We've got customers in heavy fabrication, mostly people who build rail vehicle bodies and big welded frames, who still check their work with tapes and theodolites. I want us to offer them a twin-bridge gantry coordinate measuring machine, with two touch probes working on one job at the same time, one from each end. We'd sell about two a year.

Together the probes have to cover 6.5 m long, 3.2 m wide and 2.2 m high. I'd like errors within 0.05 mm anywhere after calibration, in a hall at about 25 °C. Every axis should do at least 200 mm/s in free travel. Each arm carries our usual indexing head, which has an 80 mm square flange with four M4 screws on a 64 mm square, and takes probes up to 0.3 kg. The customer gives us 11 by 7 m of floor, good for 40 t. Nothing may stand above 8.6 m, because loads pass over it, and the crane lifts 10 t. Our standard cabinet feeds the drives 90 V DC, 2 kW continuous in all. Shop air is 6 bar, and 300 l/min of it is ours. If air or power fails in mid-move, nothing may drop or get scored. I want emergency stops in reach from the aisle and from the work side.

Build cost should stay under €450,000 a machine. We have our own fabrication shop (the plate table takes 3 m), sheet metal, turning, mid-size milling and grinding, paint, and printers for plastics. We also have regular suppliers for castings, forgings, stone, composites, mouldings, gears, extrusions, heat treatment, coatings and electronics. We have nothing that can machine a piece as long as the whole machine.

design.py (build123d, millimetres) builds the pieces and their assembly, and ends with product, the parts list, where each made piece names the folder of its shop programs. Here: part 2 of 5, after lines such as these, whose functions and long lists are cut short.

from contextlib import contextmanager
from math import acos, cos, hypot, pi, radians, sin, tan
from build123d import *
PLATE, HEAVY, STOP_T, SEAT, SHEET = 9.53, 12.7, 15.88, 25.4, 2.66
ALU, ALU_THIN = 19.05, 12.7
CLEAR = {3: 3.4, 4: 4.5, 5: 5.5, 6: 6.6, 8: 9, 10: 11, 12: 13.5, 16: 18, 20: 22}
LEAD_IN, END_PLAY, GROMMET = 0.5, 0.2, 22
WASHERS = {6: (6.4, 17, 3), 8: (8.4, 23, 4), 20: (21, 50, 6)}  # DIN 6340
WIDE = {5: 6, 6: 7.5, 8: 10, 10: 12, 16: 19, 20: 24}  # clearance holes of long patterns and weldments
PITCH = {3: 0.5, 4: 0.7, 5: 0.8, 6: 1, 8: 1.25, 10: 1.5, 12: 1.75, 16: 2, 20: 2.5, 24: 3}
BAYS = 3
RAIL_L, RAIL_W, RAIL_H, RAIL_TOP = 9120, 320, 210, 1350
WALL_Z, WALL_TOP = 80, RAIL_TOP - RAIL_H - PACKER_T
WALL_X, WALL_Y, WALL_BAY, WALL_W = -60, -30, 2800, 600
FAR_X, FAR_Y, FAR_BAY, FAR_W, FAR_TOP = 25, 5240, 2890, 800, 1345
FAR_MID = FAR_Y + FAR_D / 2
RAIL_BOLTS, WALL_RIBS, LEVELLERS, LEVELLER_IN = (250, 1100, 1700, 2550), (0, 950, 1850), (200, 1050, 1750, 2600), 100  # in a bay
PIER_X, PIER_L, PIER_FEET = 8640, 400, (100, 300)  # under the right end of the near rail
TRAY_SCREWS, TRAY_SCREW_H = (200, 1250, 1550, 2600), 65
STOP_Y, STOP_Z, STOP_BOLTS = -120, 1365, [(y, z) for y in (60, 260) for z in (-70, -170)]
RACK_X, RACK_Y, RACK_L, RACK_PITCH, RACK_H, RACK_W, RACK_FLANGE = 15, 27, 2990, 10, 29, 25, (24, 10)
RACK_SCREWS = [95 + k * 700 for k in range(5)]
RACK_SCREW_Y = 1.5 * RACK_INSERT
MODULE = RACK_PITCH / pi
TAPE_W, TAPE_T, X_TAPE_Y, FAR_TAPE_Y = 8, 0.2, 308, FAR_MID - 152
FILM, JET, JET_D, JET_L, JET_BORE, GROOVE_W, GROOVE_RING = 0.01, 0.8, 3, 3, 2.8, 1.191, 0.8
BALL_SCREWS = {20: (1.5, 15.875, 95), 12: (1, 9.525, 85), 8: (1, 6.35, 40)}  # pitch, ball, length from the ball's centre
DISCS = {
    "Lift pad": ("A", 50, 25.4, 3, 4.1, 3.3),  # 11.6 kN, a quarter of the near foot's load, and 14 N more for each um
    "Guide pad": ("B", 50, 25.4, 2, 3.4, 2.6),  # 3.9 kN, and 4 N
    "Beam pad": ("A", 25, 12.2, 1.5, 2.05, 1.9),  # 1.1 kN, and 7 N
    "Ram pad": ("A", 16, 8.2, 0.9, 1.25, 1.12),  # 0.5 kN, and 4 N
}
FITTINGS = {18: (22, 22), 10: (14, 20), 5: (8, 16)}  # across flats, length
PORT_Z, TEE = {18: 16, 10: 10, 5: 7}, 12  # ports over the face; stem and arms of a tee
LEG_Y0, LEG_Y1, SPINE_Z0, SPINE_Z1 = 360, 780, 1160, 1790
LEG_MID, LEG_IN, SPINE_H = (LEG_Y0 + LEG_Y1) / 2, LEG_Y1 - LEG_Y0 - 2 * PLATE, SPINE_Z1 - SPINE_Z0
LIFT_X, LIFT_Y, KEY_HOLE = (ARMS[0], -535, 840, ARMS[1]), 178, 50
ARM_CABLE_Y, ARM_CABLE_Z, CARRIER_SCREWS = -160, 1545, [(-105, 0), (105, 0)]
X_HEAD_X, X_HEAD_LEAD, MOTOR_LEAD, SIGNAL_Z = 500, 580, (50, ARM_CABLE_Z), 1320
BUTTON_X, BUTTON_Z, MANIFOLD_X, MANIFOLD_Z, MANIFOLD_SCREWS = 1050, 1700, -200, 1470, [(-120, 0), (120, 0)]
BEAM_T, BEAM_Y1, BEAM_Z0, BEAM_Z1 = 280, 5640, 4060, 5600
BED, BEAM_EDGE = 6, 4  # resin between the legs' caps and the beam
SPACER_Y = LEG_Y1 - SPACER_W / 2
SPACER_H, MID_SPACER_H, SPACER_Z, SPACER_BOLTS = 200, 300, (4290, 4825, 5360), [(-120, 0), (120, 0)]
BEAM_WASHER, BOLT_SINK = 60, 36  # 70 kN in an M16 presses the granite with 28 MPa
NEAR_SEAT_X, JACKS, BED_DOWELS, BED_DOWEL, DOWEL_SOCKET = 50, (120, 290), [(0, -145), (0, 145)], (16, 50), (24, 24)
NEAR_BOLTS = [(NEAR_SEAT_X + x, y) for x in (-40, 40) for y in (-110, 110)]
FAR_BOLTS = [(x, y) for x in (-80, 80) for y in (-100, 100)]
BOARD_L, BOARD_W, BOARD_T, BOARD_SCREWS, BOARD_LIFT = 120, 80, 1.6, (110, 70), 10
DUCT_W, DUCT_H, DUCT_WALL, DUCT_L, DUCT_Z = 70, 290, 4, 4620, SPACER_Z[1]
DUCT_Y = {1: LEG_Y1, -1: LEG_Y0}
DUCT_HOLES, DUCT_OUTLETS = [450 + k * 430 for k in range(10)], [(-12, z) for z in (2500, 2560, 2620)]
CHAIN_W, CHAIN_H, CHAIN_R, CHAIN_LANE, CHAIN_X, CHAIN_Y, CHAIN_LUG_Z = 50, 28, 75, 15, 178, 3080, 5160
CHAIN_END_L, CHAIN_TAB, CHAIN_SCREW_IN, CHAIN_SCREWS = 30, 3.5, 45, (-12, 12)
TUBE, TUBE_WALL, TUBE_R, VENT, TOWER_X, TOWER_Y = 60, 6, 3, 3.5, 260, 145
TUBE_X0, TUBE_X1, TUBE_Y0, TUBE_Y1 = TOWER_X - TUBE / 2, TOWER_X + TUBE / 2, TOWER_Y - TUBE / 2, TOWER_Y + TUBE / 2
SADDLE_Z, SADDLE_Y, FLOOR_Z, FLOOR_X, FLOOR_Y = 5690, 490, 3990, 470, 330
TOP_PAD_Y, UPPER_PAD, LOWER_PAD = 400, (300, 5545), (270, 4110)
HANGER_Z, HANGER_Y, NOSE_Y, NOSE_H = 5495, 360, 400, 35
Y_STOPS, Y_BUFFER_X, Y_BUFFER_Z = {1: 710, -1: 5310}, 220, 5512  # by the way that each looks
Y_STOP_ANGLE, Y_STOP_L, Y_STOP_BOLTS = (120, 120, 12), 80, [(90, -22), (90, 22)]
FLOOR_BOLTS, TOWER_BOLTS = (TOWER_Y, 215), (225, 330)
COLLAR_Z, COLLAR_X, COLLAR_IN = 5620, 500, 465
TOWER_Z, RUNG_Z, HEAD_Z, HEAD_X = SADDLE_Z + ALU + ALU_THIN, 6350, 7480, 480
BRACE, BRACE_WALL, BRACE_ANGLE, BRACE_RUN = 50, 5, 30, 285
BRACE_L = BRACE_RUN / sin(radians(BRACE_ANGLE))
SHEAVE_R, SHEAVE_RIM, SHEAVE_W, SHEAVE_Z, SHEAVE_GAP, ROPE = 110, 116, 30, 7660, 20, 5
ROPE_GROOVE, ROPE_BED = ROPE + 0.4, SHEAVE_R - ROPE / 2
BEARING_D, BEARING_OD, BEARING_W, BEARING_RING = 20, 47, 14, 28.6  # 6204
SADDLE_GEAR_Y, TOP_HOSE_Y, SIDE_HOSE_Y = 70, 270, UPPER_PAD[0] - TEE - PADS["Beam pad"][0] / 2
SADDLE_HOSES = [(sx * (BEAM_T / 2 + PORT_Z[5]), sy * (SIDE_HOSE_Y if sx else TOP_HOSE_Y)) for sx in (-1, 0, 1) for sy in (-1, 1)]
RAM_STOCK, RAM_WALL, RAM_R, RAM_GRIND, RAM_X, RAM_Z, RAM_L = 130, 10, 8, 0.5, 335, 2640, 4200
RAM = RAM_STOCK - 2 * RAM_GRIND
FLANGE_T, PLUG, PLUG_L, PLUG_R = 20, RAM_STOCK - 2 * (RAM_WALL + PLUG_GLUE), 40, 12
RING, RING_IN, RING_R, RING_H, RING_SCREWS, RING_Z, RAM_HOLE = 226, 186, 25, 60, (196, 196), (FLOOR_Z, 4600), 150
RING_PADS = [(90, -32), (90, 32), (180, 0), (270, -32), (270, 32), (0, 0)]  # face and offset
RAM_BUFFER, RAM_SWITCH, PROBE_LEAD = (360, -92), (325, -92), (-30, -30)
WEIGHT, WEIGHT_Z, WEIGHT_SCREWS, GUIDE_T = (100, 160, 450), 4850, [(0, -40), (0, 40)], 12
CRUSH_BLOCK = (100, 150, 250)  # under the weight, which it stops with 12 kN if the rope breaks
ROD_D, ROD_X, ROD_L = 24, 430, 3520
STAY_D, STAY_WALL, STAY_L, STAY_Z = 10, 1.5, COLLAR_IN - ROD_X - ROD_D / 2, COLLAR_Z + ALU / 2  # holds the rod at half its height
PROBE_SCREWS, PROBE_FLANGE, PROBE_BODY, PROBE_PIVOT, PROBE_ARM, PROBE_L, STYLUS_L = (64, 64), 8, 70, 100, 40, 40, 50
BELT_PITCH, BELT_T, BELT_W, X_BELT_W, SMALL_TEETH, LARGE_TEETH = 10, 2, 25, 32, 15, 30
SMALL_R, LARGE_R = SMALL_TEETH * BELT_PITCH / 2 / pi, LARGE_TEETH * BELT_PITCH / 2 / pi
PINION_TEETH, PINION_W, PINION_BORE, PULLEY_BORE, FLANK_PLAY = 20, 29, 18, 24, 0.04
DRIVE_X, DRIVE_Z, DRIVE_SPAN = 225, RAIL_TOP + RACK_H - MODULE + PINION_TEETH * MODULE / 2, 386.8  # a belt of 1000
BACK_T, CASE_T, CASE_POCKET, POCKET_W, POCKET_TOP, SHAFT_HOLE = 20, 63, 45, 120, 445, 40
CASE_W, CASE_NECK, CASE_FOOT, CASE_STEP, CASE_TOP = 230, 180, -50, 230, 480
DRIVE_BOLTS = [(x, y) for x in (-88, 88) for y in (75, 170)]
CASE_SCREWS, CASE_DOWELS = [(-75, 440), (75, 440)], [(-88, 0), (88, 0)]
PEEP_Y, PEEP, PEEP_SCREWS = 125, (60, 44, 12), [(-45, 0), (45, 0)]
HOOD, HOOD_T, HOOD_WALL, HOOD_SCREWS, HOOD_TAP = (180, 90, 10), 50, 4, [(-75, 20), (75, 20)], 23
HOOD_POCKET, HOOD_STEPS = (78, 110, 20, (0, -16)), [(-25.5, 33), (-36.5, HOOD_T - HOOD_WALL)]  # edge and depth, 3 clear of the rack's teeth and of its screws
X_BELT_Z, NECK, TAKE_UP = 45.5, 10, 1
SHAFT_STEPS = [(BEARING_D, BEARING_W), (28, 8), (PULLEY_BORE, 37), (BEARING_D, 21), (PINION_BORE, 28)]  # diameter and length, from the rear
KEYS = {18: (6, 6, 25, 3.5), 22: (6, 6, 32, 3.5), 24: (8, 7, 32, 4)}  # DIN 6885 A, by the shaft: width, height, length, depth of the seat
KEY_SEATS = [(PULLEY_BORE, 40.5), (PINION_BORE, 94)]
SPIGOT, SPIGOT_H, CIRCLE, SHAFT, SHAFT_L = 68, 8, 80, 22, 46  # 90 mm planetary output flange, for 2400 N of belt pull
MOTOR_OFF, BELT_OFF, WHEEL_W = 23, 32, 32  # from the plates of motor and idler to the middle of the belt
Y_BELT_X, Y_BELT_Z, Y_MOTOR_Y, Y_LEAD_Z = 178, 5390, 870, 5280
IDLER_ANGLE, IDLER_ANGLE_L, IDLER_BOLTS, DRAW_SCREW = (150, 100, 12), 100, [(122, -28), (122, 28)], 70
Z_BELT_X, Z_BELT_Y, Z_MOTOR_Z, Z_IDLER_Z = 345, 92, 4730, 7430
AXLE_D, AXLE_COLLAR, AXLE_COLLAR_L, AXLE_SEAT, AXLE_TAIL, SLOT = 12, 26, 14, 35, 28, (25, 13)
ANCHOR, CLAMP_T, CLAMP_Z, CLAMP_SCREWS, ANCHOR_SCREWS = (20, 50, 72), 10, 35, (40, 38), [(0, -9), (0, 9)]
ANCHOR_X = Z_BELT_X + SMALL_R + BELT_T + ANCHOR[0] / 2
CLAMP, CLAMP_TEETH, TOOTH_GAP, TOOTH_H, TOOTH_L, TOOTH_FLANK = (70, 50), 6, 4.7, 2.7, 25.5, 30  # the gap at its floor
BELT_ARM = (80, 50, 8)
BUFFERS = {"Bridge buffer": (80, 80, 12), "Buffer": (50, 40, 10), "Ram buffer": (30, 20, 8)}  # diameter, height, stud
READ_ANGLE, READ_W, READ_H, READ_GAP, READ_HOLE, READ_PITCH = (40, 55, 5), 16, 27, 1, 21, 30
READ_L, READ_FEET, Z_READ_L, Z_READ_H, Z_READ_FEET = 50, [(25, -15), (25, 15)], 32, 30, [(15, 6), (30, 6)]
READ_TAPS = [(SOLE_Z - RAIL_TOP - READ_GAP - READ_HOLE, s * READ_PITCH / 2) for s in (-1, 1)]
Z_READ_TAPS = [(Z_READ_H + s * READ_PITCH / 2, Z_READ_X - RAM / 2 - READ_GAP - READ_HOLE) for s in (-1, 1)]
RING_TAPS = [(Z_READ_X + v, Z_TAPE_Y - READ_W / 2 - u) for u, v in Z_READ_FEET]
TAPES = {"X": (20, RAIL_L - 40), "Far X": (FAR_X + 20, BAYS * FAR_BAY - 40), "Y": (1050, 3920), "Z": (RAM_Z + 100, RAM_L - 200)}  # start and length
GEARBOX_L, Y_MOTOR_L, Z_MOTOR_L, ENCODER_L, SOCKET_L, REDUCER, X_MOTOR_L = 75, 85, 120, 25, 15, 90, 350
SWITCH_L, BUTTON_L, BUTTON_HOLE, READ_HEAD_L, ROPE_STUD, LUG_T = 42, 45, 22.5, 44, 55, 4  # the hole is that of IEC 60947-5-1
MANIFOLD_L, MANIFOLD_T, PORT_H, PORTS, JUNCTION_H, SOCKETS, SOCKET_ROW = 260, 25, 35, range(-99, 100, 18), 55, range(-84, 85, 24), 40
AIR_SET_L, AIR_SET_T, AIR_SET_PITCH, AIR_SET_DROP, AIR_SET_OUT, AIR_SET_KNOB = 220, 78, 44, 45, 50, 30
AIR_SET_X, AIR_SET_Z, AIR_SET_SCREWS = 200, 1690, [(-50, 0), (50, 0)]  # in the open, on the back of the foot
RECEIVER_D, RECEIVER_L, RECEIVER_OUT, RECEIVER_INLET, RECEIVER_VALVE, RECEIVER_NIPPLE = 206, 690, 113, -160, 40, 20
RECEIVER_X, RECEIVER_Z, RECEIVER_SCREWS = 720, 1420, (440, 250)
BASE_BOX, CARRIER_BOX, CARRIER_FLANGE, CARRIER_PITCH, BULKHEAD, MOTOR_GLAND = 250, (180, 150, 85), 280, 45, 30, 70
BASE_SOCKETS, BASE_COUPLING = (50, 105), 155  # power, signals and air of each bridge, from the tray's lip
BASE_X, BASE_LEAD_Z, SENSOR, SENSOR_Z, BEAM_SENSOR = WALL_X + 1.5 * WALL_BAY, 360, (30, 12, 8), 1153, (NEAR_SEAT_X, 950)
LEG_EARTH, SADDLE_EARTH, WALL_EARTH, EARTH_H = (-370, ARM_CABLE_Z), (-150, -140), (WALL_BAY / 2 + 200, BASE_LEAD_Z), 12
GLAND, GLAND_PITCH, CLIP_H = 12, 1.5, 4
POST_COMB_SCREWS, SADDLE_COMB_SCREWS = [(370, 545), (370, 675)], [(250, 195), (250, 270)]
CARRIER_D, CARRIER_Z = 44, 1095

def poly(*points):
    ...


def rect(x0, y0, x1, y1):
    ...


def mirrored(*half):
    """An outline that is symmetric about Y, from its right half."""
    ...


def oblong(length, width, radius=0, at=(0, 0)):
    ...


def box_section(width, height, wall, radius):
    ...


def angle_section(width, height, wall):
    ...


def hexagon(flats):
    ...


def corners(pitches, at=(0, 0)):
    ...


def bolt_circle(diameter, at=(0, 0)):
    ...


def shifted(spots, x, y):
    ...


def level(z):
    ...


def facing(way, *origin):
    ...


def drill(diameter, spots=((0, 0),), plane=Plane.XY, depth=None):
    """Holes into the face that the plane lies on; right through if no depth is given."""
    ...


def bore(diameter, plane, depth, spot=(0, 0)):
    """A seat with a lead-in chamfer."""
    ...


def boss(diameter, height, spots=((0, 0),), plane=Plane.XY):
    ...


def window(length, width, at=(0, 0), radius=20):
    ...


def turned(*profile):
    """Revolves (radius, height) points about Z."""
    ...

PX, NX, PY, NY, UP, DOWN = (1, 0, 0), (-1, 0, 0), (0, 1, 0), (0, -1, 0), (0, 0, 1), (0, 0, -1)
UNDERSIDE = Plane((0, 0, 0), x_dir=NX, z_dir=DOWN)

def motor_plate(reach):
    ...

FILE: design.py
def make_idler_bracket():
    wall = IDLER_ANGLE[2]
    with BuildPart() as bracket:
        extrude(angle_section(*IDLER_ANGLE), IDLER_ANGLE_L / 2, both=True)
        drill(CLEAR[10], IDLER_BOLTS, Plane.XZ)
        drill(WIDE[6], [(wall + AXLE_COLLAR_L / 2, 0)], Plane.XZ)
        with BuildSketch(Plane.YZ):
            with Locations((DRAW_SCREW, 0)):
                SlotOverall(*SLOT)
        extrude(amount=wall, mode=Mode.SUBTRACT)
    return bracket.part


def axle_profile():
    r, top = AXLE_D / 2, AXLE_COLLAR_L + AXLE_SEAT
    return [(r - 1, -AXLE_TAIL), (r, 1 - AXLE_TAIL), (r, 0), (AXLE_COLLAR / 2, 0), (AXLE_COLLAR / 2, AXLE_COLLAR_L), (r - 0.02, AXLE_COLLAR_L), (r - 0.02, top - 0.5), (r - 0.52, top)]


def make_idler_axle():
    top = AXLE_COLLAR_L + AXLE_SEAT
    with BuildPart() as axle:
        turned((0, -AXLE_TAIL), *axle_profile(), (0, top))
        drill(6, plane=level(top), depth=12)
        drill(6, [(0, AXLE_COLLAR_L / 2)], Plane.YZ)  # for the draw screw that tensions the belt
    return axle.part


def make_read_head_bracket():
    with BuildPart() as bracket:
        extrude(angle_section(*READ_ANGLE), READ_L / 2, both=True)
        drill(CLEAR[6], READ_FEET, Plane.XZ)
        drill(3, READ_TAPS, Plane.YZ)
    return bracket.part


def make_ram_head_bracket():
    with BuildPart() as bracket:
        extrude(angle_section(*READ_ANGLE), Z_READ_L / 2, both=True)
        drill(CLEAR[4], [(u, -v) for u, v in Z_READ_FEET], Plane.XZ)
        drill(3, Z_READ_TAPS, Plane.YZ)
    return bracket.part


def make_interlock_board():
    with BuildPart() as board:
        extrude(oblong(BOARD_L, BOARD_W), BOARD_T)
        drill(3.2, corners(BOARD_SCREWS))
    return board.part


# ---------------------------------------------------------------- X drive


def case_outline():
    with BuildSketch() as sketch:
        add(mirrored((CASE_W / 2, CASE_FOOT), (CASE_W / 2, CASE_STEP), (CASE_NECK / 2, CASE_STEP + 40), (CASE_NECK / 2, CASE_TOP)))
        fillet(sketch.vertices(), 12)
    return sketch.sketch


def case_pocket():
    return oblong(POCKET_W, POCKET_TOP - CASE_FOOT + 25, 20, (0, (POCKET_TOP + CASE_FOOT - 25) / 2))


def take_up_slot(spot):
    with BuildSketch() as sketch:
        with Locations(spot):
            SlotOverall(6 + 2 * TAKE_UP, CLEAR[6], rotation=90)
    return sketch.sketch


def make_drive_back():
    with BuildPart() as back:
        extrude(case_outline(), BACK_T)
        drill(SHAFT_HOLE)
        bore(BEARING_OD, level(BACK_T), BEARING_W)
        # The reducer is shifted in its holes to tension the belt.
        drill(REDUCER + 4 * TAKE_UP, [(0, DRIVE_SPAN)], UNDERSIDE, NECK)
        drill(SPIGOT + 2 * TAKE_UP, [(0, DRIVE_SPAN)])
        for spot in bolt_circle(CIRCLE, (0, DRIVE_SPAN)):
            extrude(take_up_slot(spot), BACK_T, mode=Mode.SUBTRACT)
        drill(WIDE[10], DRIVE_BOLTS)
        drill(8, CASE_SCREWS)
        drill(5.98, CASE_DOWELS)
    return back.part


def make_drive_case():
    """Its open side lies at z = 0."""
    with BuildPart() as case:
        extrude(case_outline(), CASE_T)
        extrude(case_pocket(), CASE_POCKET, mode=Mode.SUBTRACT)
        drill(SHAFT_HOLE)
        bore(BEARING_OD, UNDERSIDE, CASE_POCKET + BEARING_W + END_PLAY)
        extrude(oblong(*PEEP, (0, PEEP_Y)), CASE_T, mode=Mode.SUBTRACT)
        drill(4, shifted(PEEP_SCREWS, 0, PEEP_Y), level(CASE_T), 10)
        drill(6, HOOD_SCREWS, level(CASE_T), HOOD_TAP)
        drill(WIDE[10], DRIVE_BOLTS)
        drill(CLEAR[8], CASE_SCREWS)
        drill(CLEAR[8], bolt_circle(CIRCLE, (0, DRIVE_SPAN)))  # for the key to the reducer's screws
        drill(6.03, CASE_DOWELS, UNDERSIDE, 12)
    return case.part


def make_belt_window_cover():
    with BuildPart() as cover:
        extrude(oblong(110, 75, 5), SHEET)
        drill(CLEAR[4], PEEP_SCREWS)
    return cover.part


def hood_pockets():
    """Outline and depth: round the pinion, and the steps over the rack."""
    length, height, radius = HOOD
    return [(oblong(*HOOD_POCKET), HOOD_T - HOOD_WALL)] + [(oblong(length + 3 * radius, height / 3, radius, (0, edge - height / 6)), depth) for edge, depth in HOOD_STEPS]


def make_pinion_guard():
    """A hood over the mesh, with its open side at z = 0."""
    with BuildPart() as hood:
        extrude(oblong(*HOOD), HOOD_T)
        for pocket, depth in hood_pockets():
            extrude(pocket, depth, mode=Mode.SUBTRACT)
        drill(CLEAR[6], HOOD_SCREWS)
    return hood.part


def shaft_profile():
    points, z = [], 0
    for diameter, length in SHAFT_STEPS:
        r = diameter / 2 + (0.003 if diameter == BEARING_D else 0.018 if diameter in KEYS else 0)  # k5 under the bearings, s6 under the wheels, which are shrunk on
        points += [(r, z), (r, z + length)]
        z += length
    (first, _), (last, _) = points[0], points[-1]
    return [(first - 0.5, 0), (first, 0.5), *points[1:-1], (last, z - 0.5), (last - 0.5, z)]


def shaft_tolerances():
    """The seats are drawn at the middle of their bands; the bearing seats and the collar's face are the datums."""
    points, collar = shaft_profile(), SHAFT_STEPS[1][0] / 2
    rear, pulley, fore, pinion = [[-r, 0, (a + b) / 2] for (r, a), (s, b) in zip(points, points[1:]) if r == s != collar]
    sizes = [(rear, "js5"), (fore, "js5"), (pulley, "js6"), (pinion, "js6")]
    return {"datums": [[1 - collar, 0, BEARING_W], rear, fore], "features": [{"at": seat, "size": size} for seat, size in sizes]}


def make_pinion_shaft():
    length = shaft_profile()[-1][1]
    with BuildPart() as shaft:
        turned((0, 0), *shaft_profile(), (0, length))
        drill(8, plane=level(length), depth=16)
        for diameter, z in KEY_SEATS:
            wide, high, long, sink = KEYS[diameter]
            with BuildSketch(Plane.YZ.offset(diameter / 2 - sink)):
                with Locations((0, z)):
                    SlotOverall(long, wide, rotation=90)
            extrude(amount=high, mode=Mode.SUBTRACT)
    return shaft.part


# ---------------------------------------------------------------- carriage


def make_saddle():
    with BuildPart() as saddle:
        extrude(oblong(2 * TUBE_X1, 2 * SADDLE_Y), ALU)
        for side in (-1, 1):
            window(70, 2 * TUBE_Y0, (side * TUBE_X1, 0), 0)
            drill(6, shifted(MANIFOLD_SCREWS, 0, side * SADDLE_GEAR_Y))
        drill(12, [(0, -TOP_PAD_Y), (0, TOP_PAD_Y)])
        drill(6, [SADDLE_EARTH] + [spot for x, y in SADDLE_COMB_SCREWS for spot in corners((2 * x, 2 * y))])
        drill(10, [spot for y in TOWER_BOLTS for spot in corners((2 * TOWER_X, 2 * y))])
        drill(GROMMET, SADDLE_HOSES)
    return saddle.part


def frame_tube(length):
    with BuildPart() as tube:
        extrude(box_section(TUBE, TUBE, TUBE_WALL, TUBE_R), length)
        drill(VENT, [(0, length / 2)], Plane.YZ.offset(TUBE / 2), TUBE_WALL)  # weld vent
    return tube.part


def make_hanger_post():
    return frame_tube(SADDLE_Z - FLOOR_Z - ALU)


def make_hanger_foot():
    with BuildPart() as foot:
        extrude(rect(-TUBE / 2, -TUBE / 2, TUBE / 2, FLOOR_BOLTS[1] - TOWER_Y + 25), ALU)
        drill(10, [(0, y - TOWER_Y) for y in FLOOR_BOLTS])
    return foot.part


def make_upper_hanger():
    height = SADDLE_Z - HANGER_Z
    with BuildPart() as plate:
        extrude(mirrored((NOSE_Y, 0), (NOSE_Y, NOSE_H), (HANGER_Y, 50), (HANGER_Y, height - 70), (HANGER_Y + 70, height)), ALU)
        for side in (-1, 1):
            window(70, 100, (side * 220, height / 2))
            drill(12, [(side * UPPER_PAD[0], UPPER_PAD[1] - HANGER_Z)])
        window(180, 100, (0, height / 2))
    return plate.part


def make_pad_lug():
    y, high = LOWER_PAD[0] - TUBE_Y0, LOWER_PAD[1] - FLOOR_Z
    with BuildPart() as lug:
        extrude(poly((0, 0), (y + 45, 0), (y + 22, high + 22), (y - 22, high + 22), (y - 50, high - 20), (TUBE, high + 30), (0, high + 30)), ALU)
        drill(12, [(y, high)])
    return lug.part


def make_collar():
    with BuildPart() as collar:
        extrude(rect(0, ALU_THIN - TUBE_Y1, COLLAR_X - TUBE_X1, TUBE_Y1 - ALU_THIN), ALU)
        fillet(collar.edges().filter_by(Axis.Z).group_by(Axis.X)[-1], 40)
        window(2 * (COLLAR_IN - TUBE_X1), 250)
        drill(CLEAR[6], [(0, ALU / 2)], Plane.YZ.offset(COLLAR_X - TUBE_X1), COLLAR_X - COLLAR_IN)  # for the rod's stay
    return collar.part


def make_collar_gusset():
    with BuildPart() as gusset:
        extrude(poly((0, -120), (95, -5), (95, 25), (0, 89)), ALU_THIN)
    return gusset.part


def make_guide_shelf():
    with BuildPart() as shelf:
        extrude(rect(-RING / 2, -TUBE_Y0, RING / 2, TUBE_Y0), ALU)
        window(RAM_HOLE, RAM_HOLE, radius=15)
        drill(8, corners(RING_SCREWS))
    return shelf.part


def make_z_motor_plate():
    return motor_plate(Z_BELT_X - TUBE_X1)


def make_stop_lug():
    with BuildPart() as lug:
        extrude(rect(0, -TUBE / 2 + 5, 95, TOWER_Y - RAM / 2 - 7), ALU)
        drill(8, shifted([RAM_BUFFER], -TUBE_X1, TOWER_Y))
        drill(12, shifted([RAM_SWITCH], -TUBE_X1, TOWER_Y))
    return lug.part


def make_belt_arm():
    with BuildPart() as arm:
        extrude(angle_section(*BELT_ARM), TUBE_Y1, both=True)
        drill(WIDE[5], corners(CLAMP_SCREWS[::-1], (TUBE_X0 - Y_BELT_X, 0)), Plane.XZ)
    return arm.part


def make_chain_lug():
    with BuildPart() as lug:
        extrude(rect(-CHAIN_W / 2, -25, TUBE_X0 - CHAIN_X, 25), ALU_THIN)
        drill(4, [(x, 0) for x in CHAIN_SCREWS])
    return lug.part


def make_carriage_floor():
    with BuildPart() as floor:
        extrude(mirrored((FLOOR_X - 100, -FLOOR_Y), (FLOOR_X, -150), (FLOOR_X, 150), (FLOOR_X - 100, FLOOR_Y)), ALU)
        window(RAM_HOLE, RAM_HOLE, (RAM_X, 0), 15)
        for side in (-1, 1):
            window(300, 170, (0, side * 165), 40)
        drill(8, corners(RING_SCREWS, (RAM_X, 0)))
        drill(WIDE[10], [(-ROD_X, 0)] + [spot for y in FLOOR_BOLTS for spot in corners((2 * TOWER_X, 2 * y))])
        drill(6, shifted(READ_FEET, READ_W / 2, 0))
    return floor.part


def ring_seat(face, offset, reach):
    """A plane on one side of a guide ring, looking out, with its X upward."""
    return Plane(Rot(0, 0, face) * Plane((reach, offset, RING_H / 2), x_dir=UP, z_dir=PX).location)


def make_guide_ring():
    with BuildPart() as ring:
        extrude(oblong(RING, RING, 10), RING_H)
        window(RING_IN, RING_IN, radius=RING_R)
        drill(CLEAR[8], corners(RING_SCREWS))
        drill(4, RING_TAPS, level(RING_H), 9)
        for face, offset in RING_PADS:
            drill(8, plane=ring_seat(face, offset, RING / 2), depth=(RING - RING_IN) / 2)
    return ring.part


# ---------------------------------------------------------------- tower


def make_tower_foot():
    with BuildPart() as foot:
        extrude(rect(-TUBE / 2, -TUBE / 2, TUBE / 2, SADDLE_Y - TOWER_Y), ALU_THIN)
        drill(WIDE[10], [(0, y - TOWER_Y) for y in TOWER_BOLTS])
    return foot.part


def make_tower_post():
    return frame_tube(HEAD_Z - TOWER_Z)


def make_rung():
    return frame_tube(2 * TUBE_X0)


def make_cross_rung():
    return frame_tube(2 * TUBE_Y0)


def make_brace():
    """Along Z, mitred to the foot at z = 0 and to the post at its top."""
    with BuildPart() as brace:
        extrude(level(-BRACE) * box_section(BRACE, BRACE, BRACE_WALL, TUBE_R), BRACE_L + 2 * BRACE)
        split(bisect_by=Plane.XY.rotated((0, -BRACE_ANGLE, 0)), keep=Keep.TOP)
        split(bisect_by=level(BRACE_L).rotated((0, 90 - BRACE_ANGLE, 0)), keep=Keep.BOTTOM)
        drill(VENT, [(0, BRACE_L / 2)], Plane.YZ.offset(BRACE / 2), BRACE_WALL)
    return brace.part


def make_head_plate():
    with BuildPart() as plate:
        extrude(oblong(2 * HEAD_X, 2 * TUBE_Y1, 30), ALU)
        window(240, 180, radius=40)
        drill(20, [(-RAM_X, 0), (RAM_X, 0)])
        drill(ROD_D + 0.5, [(-ROD_X, 0)])
        drill(WIDE[6], [(Z_BELT_X, Z_BELT_Y + BELT_OFF - AXLE_COLLAR_L / 2)])
    return plate.part


def make_idler_plate():
    with BuildPart() as plate:
        extrude(rect(TUBE_X1 - Z_BELT_X, -42, 45, HEAD_Z - Z_IDLER_Z), ALU_THIN)
        with BuildSketch():
            SlotOverall(*SLOT, rotation=90)
        extrude(amount=ALU_THIN, mode=Mode.SUBTRACT)
    return plate.part


def make_sheave_cheek():
    with BuildPart() as cheek:
        extrude(mirrored((80, HEAD_Z + ALU - SHEAVE_Z), (25, 30)), ALU)
        drill(12.5)
    return cheek.part


def make_sheave():
    with BuildPart() as sheave:
        with BuildSketch(Plane.XZ):
            add(rect(SHAFT_HOLE / 2, -SHEAVE_W / 2, SHEAVE_RIM, SHEAVE_W / 2))
            with Locations((SHEAVE_RIM, 0)):
                SlotOverall(2 * (SHEAVE_RIM - ROPE_BED), ROPE_GROOVE, mode=Mode.SUBTRACT)
        revolve(axis=Axis.Z)
        for way in (-1, 1):
            bore(BEARING_OD - 0.02, facing((0, 0, way), 0, 0, way * SHEAVE_W / 2), BEARING_W + END_PLAY / 2)  # N7
    return sheave.part


def pin_profile():
    r, seat, tail = BEARING_D / 2 + 0.005, SHEAVE_GAP - SHEAVE_W / 2, 34
    top = seat + SHEAVE_W - 1
    return [(5, -tail), (6, 1 - tail), (6, 0), (14, 0), (14, seat), (r, seat), (r, top - 0.5), (r - 0.5, top)]


def make_sheave_pin():
    profile = pin_profile()
    with BuildPart() as pin:
        turned((0, profile[0][1]), *profile, (0, profile[-1][1]))
        drill(8, plane=level(profile[-1][1]), depth=16)
    return pin.part


# ---------------------------------------------------------------- ram and counterweight


def make_ram():
    """Its ways are a skin of ceramic-filled epoxy, ground after it has cured, as on a carbon ram."""
    with BuildPart() as ram:
        extrude(box_section(RAM_STOCK, RAM_STOCK, RAM_WALL, RAM_R), RAM_L / 2, both=True)
        extrude(oblong(RAM, RAM), RAM_L / 2, both=True, mode=Mode.INTERSECT)
        drill(CLEAR[6], [(0, end * (RAM_L - PLUG_L) / 2) for end in (-1, 1)], Plane.YZ)
    return ram.part


def cap_outline():
    """The ram's square, with an ear for the stops and one for the belt anchor."""
    h = RAM / 2
    with BuildSketch() as sketch:
        add(poly((-h, -h), (-30, -h), (-30, -110), (h, -110), (h, 117), (37, 117), (37, h), (-h, h)))
        fillet(sketch.vertices(), 10)
    return sketch.sketch


def plug_features():
    extrude(oblong(PLUG, PLUG, PLUG_R), -PLUG_L)
    for side in (-1, 1):
        drill(6, plane=facing((side, 0, 0), side * PLUG / 2, 0, -PLUG_L / 2), depth=12)


def make_ram_cap():
    with BuildPart() as cap:
        extrude(cap_outline(), FLANGE_T)
        plug_features()
        drill(10, plane=level(FLANGE_T), depth=22)
        drill(GLAND - GLAND_PITCH, [PROBE_LEAD])
        drill(GLAND, [PROBE_LEAD], level(FLANGE_T), 12)
        drill(CLEAR[6], shifted(ANCHOR_SCREWS, ANCHOR_X - RAM_X, Z_BELT_Y))
    return cap.part


def make_ram_nose():
    with BuildPart() as nose:
        extrude(oblong(RAM, RAM, 10), FLANGE_T)
        plug_features()
        drill(12)
        drill(4, corners(PROBE_SCREWS), level(FLANGE_T), 10)
    return nose.part


def make_belt_anchor():
    with BuildPart() as anchor:
        extrude(oblong(*ANCHOR[:2]), ANCHOR[2])
        drill(6, ANCHOR_SCREWS, level(ANCHOR[2]), 12)
        drill(CLEAR[5], corners(CLAMP_SCREWS[::-1], (0, CLAMP_Z)), Plane.YZ)
    return anchor.part


def clamp_teeth():
    return [(k - (CLAMP_TEETH - 1) / 2) * BELT_PITCH for k in range(CLAMP_TEETH)]


def make_belt_clamp():
    # Grooved for six AT10 teeth, 2.5 high, 5 wide at the tip and 7.3 at the root; the flanks stand at 60 degrees for their 50
    with BuildPart() as clamp:
        extrude(oblong(*CLAMP), -CLAMP_T)
        with BuildSketch(UNDERSIDE):
            with Locations(*[(x, 0) for x in clamp_teeth()]):
                SlotCenterToCenter(TOOTH_L, TOOTH_GAP + 2 * TOOTH_H * tan(radians(TOOTH_FLANK)), rotation=90)
        extrude(amount=TOOTH_H, taper=TOOTH_FLANK, mode=Mode.SUBTRACT)
        drill(5, corners(CLAMP_SCREWS))
    return clamp.part


def make_counterweight():
    with BuildPart() as weight:
        extrude(oblong(*WEIGHT[:2]), WEIGHT[2])
        drill(10, plane=level(WEIGHT[2]), depth=22)
        drill(8, WEIGHT_SCREWS, level(WEIGHT[2]), 16)
        drill(8, WEIGHT_SCREWS, level(16), 16)
    return weight.part


def make_weight_guide():  # runs on the rod, and between two posts
    wing, rod = TUBE_Y0 - 1.5, RAM_X - ROD_X
    with BuildPart() as guide:
        extrude(poly((rod - 26, -26), (-20, -60), (40, -wing), (74, -wing), (74, wing), (40, wing), (-20, 60), (rod - 26, 26)), GUIDE_T)
        drill(ROD_D + 0.6, [(rod, 0)])
        window(40, STAY_D + 4, (rod - 20, 0), 0)  # passes the stay
        drill(36)
        drill(CLEAR[8], WEIGHT_SCREWS)
    return guide.part


def make_guide_rod():
    with BuildPart() as rod:
        boss(ROD_D, ROD_L)
        drill(10, plane=level(20), depth=20)
        drill(6, plane=facing(NX, -ROD_D / 2, 0, STAY_Z - FLOOR_Z), depth=15)
    return rod.part


def make_rod_stay():
    with BuildPart() as stay:
        boss(STAY_D, STAY_L)
        drill(STAY_D - 2 * STAY_WALL)
    return stay.part


# ---------------------------------------------------------------- bought parts

CAP_HEADS = {3: (5.5, 2.5), 4: (7, 3), 5: (8.5, 4), 6: (10, 5), 8: (13, 6), 10: (16, 8), 12: (18, 10), 16: (24, 14), 20: (30, 17), 24: (36, 19)}
BUTTON_HEADS = {4: (7.6, 2.2, 2.5), 5: (9.5, 2.75, 3), 6: (10.5, 3.3, 4), 8: (14, 4.4, 5)}
NUT_FLATS = {8: 13, 12: 18, 20: 30, 22: 30}


def thread(d, start, way, length, male=False, pitch=None):
    return {"male": male, "d": d, "pitch": pitch or PITCH[d], "from": list(start), "to": list(Vector(start) + Vector(way) * length)}


def tapped(threads):
    tools = []
    for t in threads:
        run = Vector(t["to"]) - Vector(t["from"])
        tools.append(Solid.make_cylinder(t["d"] / 2, run.length, Plane(t["from"], z_dir=run)))
    add(tools, mode=Mode.SUBTRACT)


def in_bays(start, bay, spots):
    return [start + k * bay + x for k in range(BAYS) for x in spots]


NEAR_PACKERS = in_bays(WALL_X, WALL_BAY, RAIL_BOLTS) + [PIER_X + PIER_L / 2]
NEAR_RAIL_INSERTS = [
    *[thread(16, (x, RAIL_W / 2, -RAIL_H), UP, 40) for x in NEAR_PACKERS],
    *[thread(8, (x, RACK_SCREW_Y, 0), DOWN, 20) for x in in_bays(RACK_X, RACK_L, RACK_SCREWS)],
    *[thread(16, (x, y, STOP_Z - RAIL_TOP + z), way, 45) for x, way in ((0, PX), (RAIL_L, NX)) for y, z in STOP_BOLTS],
]
FAR_RAIL_INSERTS = [thread(16, (x, 0, -RAIL_H), UP, 40) for x in in_bays(0, FAR_BAY, RAIL_BOLTS)]
BEAM_INSERTS = [
    *[thread(20, (x, y, 0), UP, 45) for x, y in shifted(NEAR_BOLTS, 0, LEG_MID - LEG_Y0) + shifted(FAR_BOLTS, 0, FAR_MID - LEG_Y0)],
    *[thread(10, (side * BEAM_T / 2, DUCT_Y[side] - LEG_Y0 + y, DUCT_Z - BEAM_Z0), (-side, 0, 0), 25) for side in (-1, 1) for y in DUCT_HOLES],
    *[thread(10, (Y_BELT_X + BELT_OFF + IDLER_ANGLE[2] - u, BEAM_Y1 - LEG_Y0, Y_BELT_Z - BEAM_Z0 + v), NY, 25) for u, v in IDLER_BOLTS],
    *[thread(10, (BEAM_T / 2, y - way * u - LEG_Y0, Y_BUFFER_Z - BEAM_Z0 + v), NX, 25) for way, y in Y_STOPS.items() for u, v in Y_STOP_BOLTS],
]
FLANGE_TAPS = [thread(6, (x, y, 0), DOWN, 14) for x, y in bolt_circle(CIRCLE)]
GRUB_TAP = [thread(5, (-SHAFT / 2 - 9, 0, 0), PX, 9.5)]


def make_cap_screw(d, length):
    head, key = CAP_HEADS[d]
    with BuildPart() as screw:
        turned((0, -length), (d / 2, -length), (d / 2, 0), (head / 2, 0), (head / 2, d), (0, d))
        extrude(level(d) * hexagon(key), -0.55 * d, mode=Mode.SUBTRACT)
    return screw.part


def make_button_screw(d, length):
    head, high, key = BUTTON_HEADS[d]
    with BuildPart() as screw:
        turned((0, -length), (d / 2, -length), (d / 2, 0), (head / 2, 0), (0.46 * head, 0.4 * high), (0.62 * key, high), (0, high))
        extrude(level(high) * hexagon(key), -0.6 * high, mode=Mode.SUBTRACT)
    return screw.part


def make_set_screw():
    with BuildPart() as screw:
        turned((0, -8), (1.9, -8), (2.5, -7.4), (2.5, 0), (0, 0))
        extrude(hexagon(2.5), -3.1, mode=Mode.SUBTRACT)
    return screw.part


def make_nut(d, height):
    with BuildPart() as nut:
        extrude(hexagon(NUT_FLATS[d]), height)
        drill(d)
    return nut.part


def make_ring(bore, outside, height):
    with BuildPart() as ring:
        boss(outside, height)
        drill(bore)
    return ring.part


def make_dowel(d, length):
    with BuildPart() as dowel:
        boss(d, length)
        chamfer(dowel.edges().filter_by(GeomType.CIRCLE), d / 10)
    return dowel.part


def make_key(shaft):
    wide, high, long, _ = KEYS[shaft]
    with BuildPart() as key:
        with BuildSketch():
            SlotOverall(long, wide)
        extrude(amount=high)
    return key.part


def make_disc_spring(pad):
    """As fitted, with its outer edge on z = 0."""
    _, outside, hole, thick, _, fitted = DISCS[pad]
    with BuildPart() as disc:
        turned((outside / 2, 0), (outside / 2, thick), (hole / 2, fitted), (hole / 2, fitted - thick))
    return disc.part


def make_beam_bed(left, width, x, bolts):
    dowels = shifted(BED_DOWELS, x, 0)
    with BuildPart() as bed:
        extrude(rect(left, -width / 2, BEAM_T / 2 - BEAM_EDGE, width / 2), BED)
        boss(*DOWEL_SOCKET, dowels, level(BED))
        drill(BED_DOWEL[0], dowels, level(BED_DOWEL[1] / 2), BED_DOWEL[1] / 2)
        drill(WIDE[20], bolts)
        drill(16, corners(JACKS, (x, 0)))
    return bed.part


def make_leveller():
    with BuildPart() as foot:
        turned((0, 0), (70, 0), (70, 20), (25, 38), (12, 38), (12, 125), (0, 125))
        extrude(level(38) * hexagon(36), 15)
        extrude(level(WALL_Z) * hexagon(36), -19)
    return foot.part


def make_near_rail():
    with BuildPart() as rail:
        extrude(rect(0, 0, RAIL_L, RAIL_W), -RAIL_H)
        chamfer(rail.edges().filter_by(Axis.X), 3)
        tapped(NEAR_RAIL_INSERTS)
    return rail.part


def make_far_rail():
    with BuildPart() as rail:
        extrude(rect(0, -RAIL_W / 2, BAYS * FAR_BAY, RAIL_W / 2), -RAIL_H)
        chamfer(rail.edges().filter_by(Axis.X), 3)
        tapped(FAR_RAIL_INSERTS)
    return rail.part

def make_crossbeam():
    bolts = [(SPACER_Y - LEG_Y0 + u, z - BEAM_Z0) for z in SPACER_Z for u, _ in SPACER_BOLTS]
    dowels = shifted(BED_DOWELS, NEAR_SEAT_X, LEG_MID - LEG_Y0) + shifted(BED_DOWELS, 0, FAR_MID - LEG_Y0)
    with BuildPart() as beam:
        extrude(rect(-BEAM_T / 2, 0, BEAM_T / 2, BEAM_Y1 - LEG_Y0), BEAM_Z1 - BEAM_Z0)
        chamfer(beam.edges().filter_by(Axis.Y), BEAM_EDGE)
        tapped(BEAM_INSERTS)
        drill(WIDE[16], bolts, Plane.YZ)
        drill(BEAM_WASHER + 4, bolts, Plane.YZ.offset(BOLT_SINK - BEAM_T / 2), BOLT_SINK)
        drill(DOWEL_SOCKET[0], dowels, level(DOWEL_SOCKET[1]), DOWEL_SOCKET[1])
    return beam.part


def make_rack():
    """A tooth space lies at every whole pitch from its end."""
    flank, root = tan(radians(20)), RACK_H - 2.25 * MODULE
    tip, foot = RACK_PITCH / 4 - MODULE * flank, RACK_PITCH / 4 + 1.25 * MODULE * flank
    teeth = [((k + 0.5) * RACK_PITCH + x, z) for k in range(RACK_L // RACK_PITCH) for x, z in ((-foot, root), (-tip, RACK_H), (tip, RACK_H), (foot, root))]
    with BuildPart() as rack:
        extrude(rect(0, -RACK_FLANGE[0], RACK_L, 0), RACK_FLANGE[1])
        drill(CLEAR[8], [(x, RACK_SCREW_Y - RACK_Y) for x in RACK_SCREWS])
        extrude(Plane.XZ * poly((RACK_L, root), (RACK_L, 0), (0, 0), (0, root), *teeth), -RACK_W)
    return rack.part


def make_pinion():
    """Its two halves are sprung against each other, each on to one flank of the rack."""
    pitch = PINION_TEETH * MODULE / 2
    base, root, tip = pitch * cos(radians(20)), pitch - 1.25 * MODULE, pitch + MODULE

    def involute(radius):
        pressure = acos(min(base / radius, 1))
        return tan(pressure) - pressure

    flank = [(r, (RACK_PITCH / 4 - FLANK_PLAY) / pitch + involute(pitch) - involute(r)) for r in (root, base, (base + pitch) / 2, pitch, (pitch + tip) / 2, tip)]
    tooth = [(r, -a) for r, a in flank] + flank[::-1]
    turns = [2 * pi * k / PINION_TEETH for k in range(PINION_TEETH)]
    half = (PINION_W - END_PLAY) / 2
    with BuildPart() as pinion:
        for z, twist in ((0, -FLANK_PLAY / pitch), (PINION_W - half, FLANK_PLAY / pitch)):
            extrude(level(z) * poly(*[(r * cos(turn + twist + a), r * sin(turn + twist + a)) for turn in turns for r, a in tooth]), half)
        boss(40, PINION_W)
        keyed_bore(PINION_BORE)
    return pinion.part


def keyed_bore(bore):
    wide, high, _, sink = KEYS[bore]
    drill(bore)
    extrude(rect(0, -wide / 2, bore / 2 + high - sink + 0.3, wide / 2), 50, both=True, mode=Mode.SUBTRACT)


def toothed_wheel(teeth, width, flanged=True):
    radius = teeth * BELT_PITCH / 2 / pi
    with BuildSketch() as rim:
        Circle(radius)
        with PolarLocations(radius, teeth, start_angle=180):
            Rectangle(2 * TOOTH_H, TOOTH_GAP, mode=Mode.SUBTRACT)
    extrude(rim.sketch, width / 2, both=True)
    if flanged:
        boss(2 * radius + 7, 1.5, plane=level(-width / 2))
        boss(2 * radius + 7, 1.5, plane=level(width / 2 - 1.5))


def make_motor_pulley(teeth, width):
    with BuildPart() as pulley:
        toothed_wheel(teeth, width)
        keyed_bore(SHAFT)
        tapped(GRUB_TAP)
        drill(5.3, plane=facing(PX, *GRUB_TAP[0]["from"]), depth=LARGE_R)
    return pulley.part


def make_shaft_pulley():
    with BuildPart() as pulley:
        toothed_wheel(LARGE_TEETH, X_BELT_W + 3, flanged=False)
        boss(32, 2 - END_PLAY, plane=level((X_BELT_W + 3) / 2))
        keyed_bore(PULLEY_BORE)
    return pulley.part


def make_idler(teeth):
    with BuildPart() as idler:
        toothed_wheel(teeth, WHEEL_W)
        drill(20.1)
        drill(26.1, plane=level(10.05), depth=20.1)
    return idler.part


def make_idler_hub():
    with BuildPart() as hub:
        Cylinder(10, 2 * (BELT_OFF - AXLE_COLLAR_L))
        Cylinder(13, 20)
        drill(AXLE_D)
    return hub.part


def make_belt(first, second, span, width):
    """Round a wheel of the first radius at the origin and one of the second on +X."""

    def loop(grow):
        a, b = first + grow, second + grow
        c = (a - b) / span
        s = sin(acos(c))
        with BuildSketch() as sketch:
            with BuildLine():
                near = ThreePointArc((a * c, a * s), (-a, 0), (a * c, -a * s))
                far = ThreePointArc((span + b * c, -b * s), (span + b, 0), (span + b * c, b * s))
                Line(near @ 1, far @ 0)
                Line(far @ 1, near @ 0)
            make_face()
        return sketch.sketch

    with BuildPart() as belt:
        extrude(loop(BELT_T) - loop(0), width / 2, both=True)
    return belt.part


def output_flange(length):
    boss(REDUCER - 0.5, length, plane=level(-length))
    boss(SPIGOT, SPIGOT_H)
    tapped(FLANGE_TAPS)
    drill(SHAFT + 0.1, plane=level(SPIGOT_H), depth=SPIGOT_H + 10)
    drill(36.1, plane=level(-9.95), depth=20.1)


def make_output_shaft():
    wide, high, long, sink = KEYS[SHAFT]
    with BuildPart() as output:
        turned((0, -30), (18, -30), (18, -10), (SHAFT / 2, -10), (SHAFT / 2, SHAFT_L), (0, SHAFT_L))
        extrude(level(SHAFT_L - 2) * rect(0, -wide / 2, SHAFT / 2 + high - sink, wide / 2), -long)
    return output.part


def make_gearmotor(motor_length):
    """Planetary reducer, motor and encoder behind the flange face, with the plug at the rear."""
    with BuildPart() as unit:
        output_flange(GEARBOX_L)
        extrude(level(-GEARBOX_L) * oblong(62, 62, 8), -motor_length)
        boss(54, ENCODER_L, plane=level(-GEARBOX_L - motor_length - ENCODER_L))
        boss(22, SOCKET_L, plane=level(-GEARBOX_L - motor_length - ENCODER_L - SOCKET_L))
    return unit.part


def make_x_reducer():
    with BuildPart() as reducer:
        extrude(level(-NECK) * oblong(REDUCER, REDUCER, 8), -REDUCER)
        output_flange(NECK)
    return reducer.part


def make_x_motor():
    with BuildPart() as motor:
        extrude(oblong(74, 74, 8), 50)
        turned((0, 50), (38, 50), (38, 270), (34, 270), (34, 276), (38, 276), (38, 310), (26, 316), (26, X_MOTOR_L), (0, X_MOTOR_L))
        boss(26, MOTOR_GLAND, plane=facing(NY, 0, 0, DRIVE_X - REDUCER / 2 - MOTOR_LEAD[0]))
    return motor.part


def make_pad_screw(d):
    _, ball, length = BALL_SCREWS[d]
    with BuildPart() as screw:
        Sphere(ball / 2)
        turned((0, 0), (0.38 * ball, 0), (0.38 * ball, 0.4 * d), (d / 2, 0.4 * d), (d / 2, length), (0, length))
        extrude(level(length) * hexagon(d / 2), -d / 2, mode=Mode.SUBTRACT)
    return screw.part


def make_fitting(d):
    flats, length = FITTINGS[d]
    with BuildPart() as fitting:
        extrude(hexagon(flats), length / 3)
        boss(0.9 * flats, length)
        boss(d, 0.8 * d, plane=level(-0.8 * d))
        drill(d / 2)
    return fitting.part


def make_tee():
    flats = FITTINGS[5][0]
    with BuildPart() as tee:
        extrude(hexagon(flats), 5)
        boss(6, TEE)
        boss(0.9 * flats, 2 * TEE, plane=facing(PX, -TEE, 0, TEE))
        boss(5, 4, plane=level(-4))
        drill(3, [(0, TEE)], Plane.YZ)
        drill(2.5, plane=level(TEE), depth=2 * TEE)
    return tee.part


def make_grommet():
    with BuildPart() as grommet:
        boss(GROMMET + 6, 2)
        boss(GROMMET + 0.4, 11, plane=level(-11))
        drill(12.5)
    return grommet.part


def make_blanking_plug():
    with BuildPart() as plug:
        boss(KEY_HOLE + 6, 1)
        boss(KEY_HOLE + 0.6, 9, plane=UNDERSIDE)
        drill(KEY_HOLE - 6, depth=9)
    return plug.part


def make_air_jet():
    with BuildPart() as jet:
        boss(JET_D + 0.02, JET_L)
        drill(JET)
    return jet.part


def make_cable_gland():
    with BuildPart() as gland:
        turned((0, -8), (GLAND / 2, -8), (GLAND / 2, 5.5), (8, 5.5), (8, 16), (6, 22), (0, 22))
        extrude(hexagon(15), 3.5)
        drill(6)
    return gland.part


def make_cable_clip():
    with BuildPart() as clip:
        extrude(oblong(19, 19), 1)
        extrude(oblong(6, 8), 2 * CLIP_H)
        drill(5, [(0, CLIP_H)], Plane.YZ)
        extrude(level(CLIP_H) * oblong(6, 2.5), CLIP_H, mode=Mode.SUBTRACT)
    return clip.part


def make_earth_stud():
    with BuildPart() as stud:
        boss(6, EARTH_H + 8, plane=level(-8))
        extrude(hexagon(10), 9)
    return stud.part


def make_buffer(name):
    diameter, height, stud = BUFFERS[name]
    with BuildPart() as buffer:
        turned((0, -stud), (stud / 2, -stud), (stud / 2, 0), (diameter / 2, 0), (diameter / 2, height - 4), (diameter / 2 - 4, height), (0, height))
    return buffer.part


def make_switch(d, flats):
    with BuildPart() as switch:
        boss(d, SWITCH_L + 8, plane=level(-SWITCH_L))
        extrude(hexagon(flats), 4)
    return switch.part


def make_scale(axis):
    with BuildPart() as tape:
        extrude(rect(0, -TAPE_W / 2, TAPES[axis][1], TAPE_W / 2), TAPE_T)
    return tape.part


def make_read_head():
    with BuildPart() as head:
        extrude(oblong(READ_HEAD_L, READ_W), READ_H)
        drill(CLEAR[3], [(side * READ_PITCH / 2, READ_HOLE) for side in (-1, 1)], Plane.XZ)
    return head.part


def make_temperature_sensor():
    with BuildPart() as sensor:
        extrude(oblong(*SENSOR[:2]), SENSOR[2])
    return sensor.part


def make_manifold():
    with BuildPart() as manifold:
        extrude(oblong(MANIFOLD_L, 30), MANIFOLD_T)
        boss(15, PORT_H - MANIFOLD_T, [(x, 0) for x in PORTS], level(MANIFOLD_T))
        drill(CLEAR[6], MANIFOLD_SCREWS)
    return manifold.part


def make_junction_box(rows):
    more = (rows - 1) * SOCKET_ROW
    with BuildPart() as box:
        extrude(oblong(MANIFOLD_L, 30, 8), LUG_T)
        extrude(oblong(210, 70 + more, 8, (0, -more / 2)), 45)
        boss(18, JUNCTION_H - 45, [(x, -row * SOCKET_ROW) for x in SOCKETS for row in range(rows)], level(45))
        drill(CLEAR[6], MANIFOLD_SCREWS)
    return box.part


def make_air_set():
    """Shut-off valve, two filters, regulator with gauge and pressure switch on one bracket."""
    row = Plane((0, -AIR_SET_DROP, AIR_SET_OUT), x_dir=PX, z_dir=NY)
    with BuildPart() as unit:
        extrude(rect(-65, -70, 65, 15), LUG_T)
        extrude(oblong(AIR_SET_L, 44, 4, (0, -AIR_SET_DROP)), AIR_SET_T)
        boss(40, 105, [(AIR_SET_PITCH, 0), (0, 0)], row)
        boss(12, 120, [(AIR_SET_PITCH, 0), (0, 0)], row)
        boss(34, 75, [(-AIR_SET_PITCH, 0)], row)
        boss(40, 22, [(-AIR_SET_PITCH, -AIR_SET_DROP)], level(AIR_SET_T))
        boss(26, AIR_SET_KNOB, [(s * AIR_SET_PITCH, -AIR_SET_DROP) for s in (-2, 2)], level(AIR_SET_T))
        drill(CLEAR[6], AIR_SET_SCREWS)
    return unit.part


def make_air_receiver():
    """Along X on two feet, with the non-return valve toward -Y, the drain toward +Y and the outlet at its -X end."""
    r, axis = RECEIVER_D / 2, facing(PX, -RECEIVER_L / 2, 0, RECEIVER_OUT)
    with BuildPart() as vessel:
        boss(RECEIVER_D, RECEIVER_L, plane=axis)
        fillet(vessel.edges().filter_by(GeomType.CIRCLE), 60)
        for x in (-RECEIVER_SCREWS[0] / 2, RECEIVER_SCREWS[0] / 2):
            extrude(oblong(40, RECEIVER_SCREWS[1] + 30, 5, (x, 0)), LUG_T)
            extrude(oblong(40, 140, at=(x, 0)), 50)
        boss(26, r + RECEIVER_VALVE, plane=facing(NY, RECEIVER_INLET, 0, RECEIVER_OUT))
        boss(18, r + RECEIVER_NIPPLE, plane=facing(PY, 0, 0, RECEIVER_OUT))
        boss(24, RECEIVER_NIPPLE, plane=axis.offset(-RECEIVER_NIPPLE))
        drill(WIDE[8], corners(RECEIVER_SCREWS))
    return vessel.part


def make_stop_button():
    with BuildPart() as button:
        turned((0, -BUTTON_L), (11, -BUTTON_L), (11, 0), (16, 0), (16, 12), (11, 12), (11, 18), (20, 20), (20, 28), (14, 33), (0, 33))
    return button.part


def make_base_connector():
    """In the chains' lane it is no higher than they are, and they glide over its lid. Its sockets point down through the tray."""
    half, floor = (TRAY_SCREWS[2] - TRAY_SCREWS[1]) / 2, Plane.XZ.offset(TRAY_SCREW_H - 3)
    with BuildPart() as box:
        extrude(oblong(2 * half + 30, 36, 8), LUG_T)
        extrude(rect(-BASE_BOX / 2, -56, BASE_BOX / 2, 90), 52)
        extrude(floor * rect(-BASE_BOX / 2, 5, BASE_BOX / 2, 190), -CARRIER_D)
        for x in (-60, 60):
            for y in BASE_SOCKETS:
                extrude(floor * oblong(94, 44, 6, (x, y)), 25)
            boss(24, 30, [(x, BASE_COUPLING)], floor)
        drill(WIDE[8], [(-half, 0), (half, 0)])
    return box.part


def make_carrier_end():
    length, width, height = CARRIER_BOX
    with BuildPart() as end:
        extrude(oblong(CARRIER_FLANGE, width), -LUG_T)
        extrude(oblong(length, width), -height)
        boss(26, BULKHEAD, [(k * CARRIER_PITCH, 0) for k in (-1, 0, 1)])
        drill(CLEAR[8], CARRIER_SCREWS)
    return end.part


def make_chain_end():
    """The chain leaves toward -X; the leads are tied down on the tab."""
    with BuildPart() as end:
        extrude(rect(0, -CHAIN_W / 2, 2 * CHAIN_END_L, CHAIN_W / 2), CHAIN_TAB)
        extrude(rect(0, -CHAIN_W / 2, CHAIN_END_L, CHAIN_W / 2), CHAIN_H)
        extrude(Plane.YZ * oblong(CHAIN_W - 6, 13, at=(0, CHAIN_H / 2)), CHAIN_END_L, mode=Mode.SUBTRACT)
        drill(CLEAR[4], [(CHAIN_SCREW_IN, y) for y in CHAIN_SCREWS])
    return end.part


def make_board_spacer():
    with BuildPart() as spacer:
        extrude(hexagon(5.5), BOARD_LIFT)
        boss(3, 6, plane=level(-6))
        drill(3, plane=level(BOARD_LIFT), depth=7)
    return spacer.part


def make_crush_block():
    with BuildPart() as block:
        extrude(oblong(*CRUSH_BLOCK[:2]), CRUSH_BLOCK[2])
    return block.part


def make_rope_stud():
    with BuildPart() as stud:
        boss(10, ROPE_STUD + 18, plane=level(-18))
        extrude(hexagon(17), 16)
    return stud.part


def make_head_body():
    with BuildPart() as body:
        extrude(oblong(80, 80, 8), -PROBE_FLANGE)
        turned((0, 0), (31, 0), (31, 8 - PROBE_BODY), (25, -PROBE_BODY), (0, -PROBE_BODY))
        drill(20.1, plane=level(10 - PROBE_BODY), depth=10)
        drill(30.1, plane=level(20.05 - PROBE_BODY), depth=10.1)
        drill(CLEAR[4], corners(PROBE_SCREWS))
    return body.part


def make_head_swivel():
    neck = PROBE_PIVOT - PROBE_BODY
    with BuildPart() as swivel:
        Sphere(neck - 1)
        turned((0, 10), (24, 10), (24, neck - 0.3), (10, neck - 0.3), (10, neck + 10), (15, neck + 10), (15, neck + 20), (0, neck + 20))
        extrude(level(25) * oblong(80, 22.1), -60, mode=Mode.SUBTRACT)
        drill(12.1, plane=Plane.XZ.offset(22.05), depth=44.1)
    return swivel.part


def make_head_tilt():
    with BuildPart() as tilt:
        boss(48, 22, plane=Plane.XZ.offset(-11))
        boss(12, 44, plane=Plane.XZ.offset(-22))
        boss(20, PROBE_ARM, plane=level(-PROBE_ARM))
        drill(8, plane=level(8 - PROBE_ARM), depth=8)
    return tilt.part


def make_touch_probe():
    with BuildPart() as probe:
        turned((0, 6), (4, 6), (4, 0), (9, 0), (9, 8 - PROBE_L), (4, -PROBE_L), (0, -PROBE_L))
        drill(3, plane=level(5 - PROBE_L), depth=5)
    return probe.part


def make_stylus():
    with BuildPart() as stylus:
        turned((0, 4), (1.5, 4), (1.5, 0), (2.5, 0), (2.5, -6), (1.25, -9), (1.25, -STYLUS_L), (0, -STYLUS_L))
        with Locations((0, 0, -STYLUS_L)):
            Sphere(3)
    return stylus.part


# ---------------------------------------------------------------- erection: every copy, in the order in which it goes in


def at(origin, z=UP, x=PX):
    return Plane(origin, x_dir=x, z_dir=z).location


def front(x, y, z):
    """For a plate across Y whose rear face lies at y."""
    return at((x, y, z), NY, PX)


def side(x, y, z):
    """For a plate across X whose left face lies at x."""
    return at((x, y, z), PX, PY)


def point(place, *spot):
    return [round(v, 3) for v in (place * Pos(*spot)).position]


def heading(place, way=UP):
    return [round(v, 6) for v in (place * Pos(*way)).position - place.position]


class Erection:
    """Keeps the places of all copies, the bodies that they belong to, their joins and the steps."""

    def __init__(self):
        self.places, self.bodies, self.joins, self.steps = {}, {"frame": []}, [], []
        self.joints, self.stops, self.couples, self.drives, self.tools, self.cables, self.flows = [], [], [], [], [], [], {}
        self.body, self.frame = "frame", Location()

    def on(self, body, frame):
        self.body, self.frame = body, frame

    def copy(self, piece, place, body=None):
        self.places.setdefault(piece, []).append(self.frame * place)
        name = f"{piece}-{len(self.places[piece])}"
        self.bodies.setdefault(body or self.body, []).append(name)
        return name

    def step(self, names, way=None, travel=60, **more):
        """way is where the copies come from: a direction, or (with no travel) the moves from their place outward."""
        if way:
            more |= {"from": heading(self.frame, way), "travel": travel} if travel else {"path": [heading(self.frame, move) for move in way]}
        self.steps.append({"put": list(names), **more})

    def join(self, kind, names, others):
        self.joins += [[name, other, kind] for name in names for other in others]

    def put(self, piece, places, way=None, travel=60, body=None, **joins):
        names = [self.copy(piece, place, body) for place in (places if isinstance(places, list) else [places])]
        self.step(names, way, travel)
        for kind, others in joins.items():
            self.join(kind, names, others)
        return names

    def screws(self, piece, seat, spots=((0, 0),), grip=0, body=None, then=()):
        """Screws whose heads bear at grip above the seat; then is the rest of their way out of a hollow."""
        places, length = [seat * Pos(*spot, grip) for spot in spots], int(piece.partition(",")[0].rpartition("x")[2]) + 5
        if then:
            return self.put(piece, places, [heading(seat, (0, 0, length)), *then], None, body)
        return self.put(piece, places, heading(seat), length, body)

    @contextmanager
    def aside(self, name, way=None, travel=60, **more):
        outer, self.steps = self.steps, []
        yield
        outer.append({"group": name, "steps": self.steps})
        self.steps = outer
        self.step(["@" + name], way, travel, **more)

    def joint(self, name, kind, moves, place, on=None, **more):
        place = self.frame * place
        self.joints.append({"name": name, "type": kind, "on": on or self.body, "moves": moves, "at": point(place, 0, 0, 0), "axis": heading(place), **more})

    def wheel(self, name, place):
        self.joint(name, "hinge", name, place)


site = Erection()
put, screws, aside = site.put, site.screws, site.aside


def washered(screw, seat, spots, grip, then=(), d=6):
    """Screws on thick washers."""
    places = [seat * Pos(*spot, grip) for spot in spots]
    put(f"Washer M{d}", places, [heading(seat, (0, 0, 20)), *then], None)
    screws(screw, seat, spots, grip + WASHERS[d][2], then=then)


def wall_row(piece, bay, place, way, ribs=(), along=()):
    """One plate to each bay, butt-welded to the one before, and fillet-welded to its ribs and to the rows that it runs along."""
    row = []
    for k in range(BAYS):
        row += put(piece, Pos(k * bay, 0, 0) * place, way if site.steps else None, weld=[*row[-1:], *ribs[3 * k + 1:3 * k + 3], *[other[k] for other in along]])
    return row


def wall_base(name, x, y, bay):
    soles = wall_row(f"{name} sole", bay, Pos(x, y, WALL_Z), UP)
    ribs = []
    for k, station in enumerate(in_bays(x, bay, WALL_RIBS) + [x + BAYS * bay - HEAVY]):
        ribs += put(f"{name} rib", side(station, y, WALL_Z + SEAT), UP, weld=[soles[min(k // 3, BAYS - 1)]])
    return soles, ribs


def wall_feet(stations, y, width):
    return put("Leveller", [Pos(u, y + v, 0) for u in stations for v in (LEVELLER_IN, width - LEVELLER_IN)], DOWN)


def lay_rail(piece, place, packers, y):
    put("Rail packer", [Pos(x, y, WALL_TOP) for x in packers], UP, 300)
    rail, seat, in_wall = put(piece, place, UP, 300), at((0, y, WALL_TOP), DOWN), BAYS * len(RAIL_BOLTS)
    screws("Cap screw M16x65", seat, [(x, 0) for x in packers[:in_wall]], SEAT, then=[(0, 0, -130), (0, 900, 0)])
    for x in packers[in_wall:]:
        screws("Cap screw M16x65", seat, [(x, 0)], SEAT, then=[(0, 0, -450), (PIER_L, 0, 0)])
    return rail


def weld_pier():
    sole = put("Pier sole", Pos(PIER_X, WALL_Y, WALL_Z))
    ribs = put("Wall rib", [side(PIER_X + x, WALL_Y, WALL_Z + SEAT) for x in (0, PIER_L - HEAVY)], UP, weld=sole)
    top = put("Pier top", Pos(PIER_X, WALL_Y, WALL_TOP - SEAT), UP, weld=ribs)
    for y, way in ((HEAVY, NY), (WALL_W, PY)):
        put("Pier side", front(PIER_X, WALL_Y + y, WALL_Z), way, weld=sole + ribs + top)
    return wall_feet([PIER_X + x for x in PIER_FEET], WALL_Y, WALL_W)
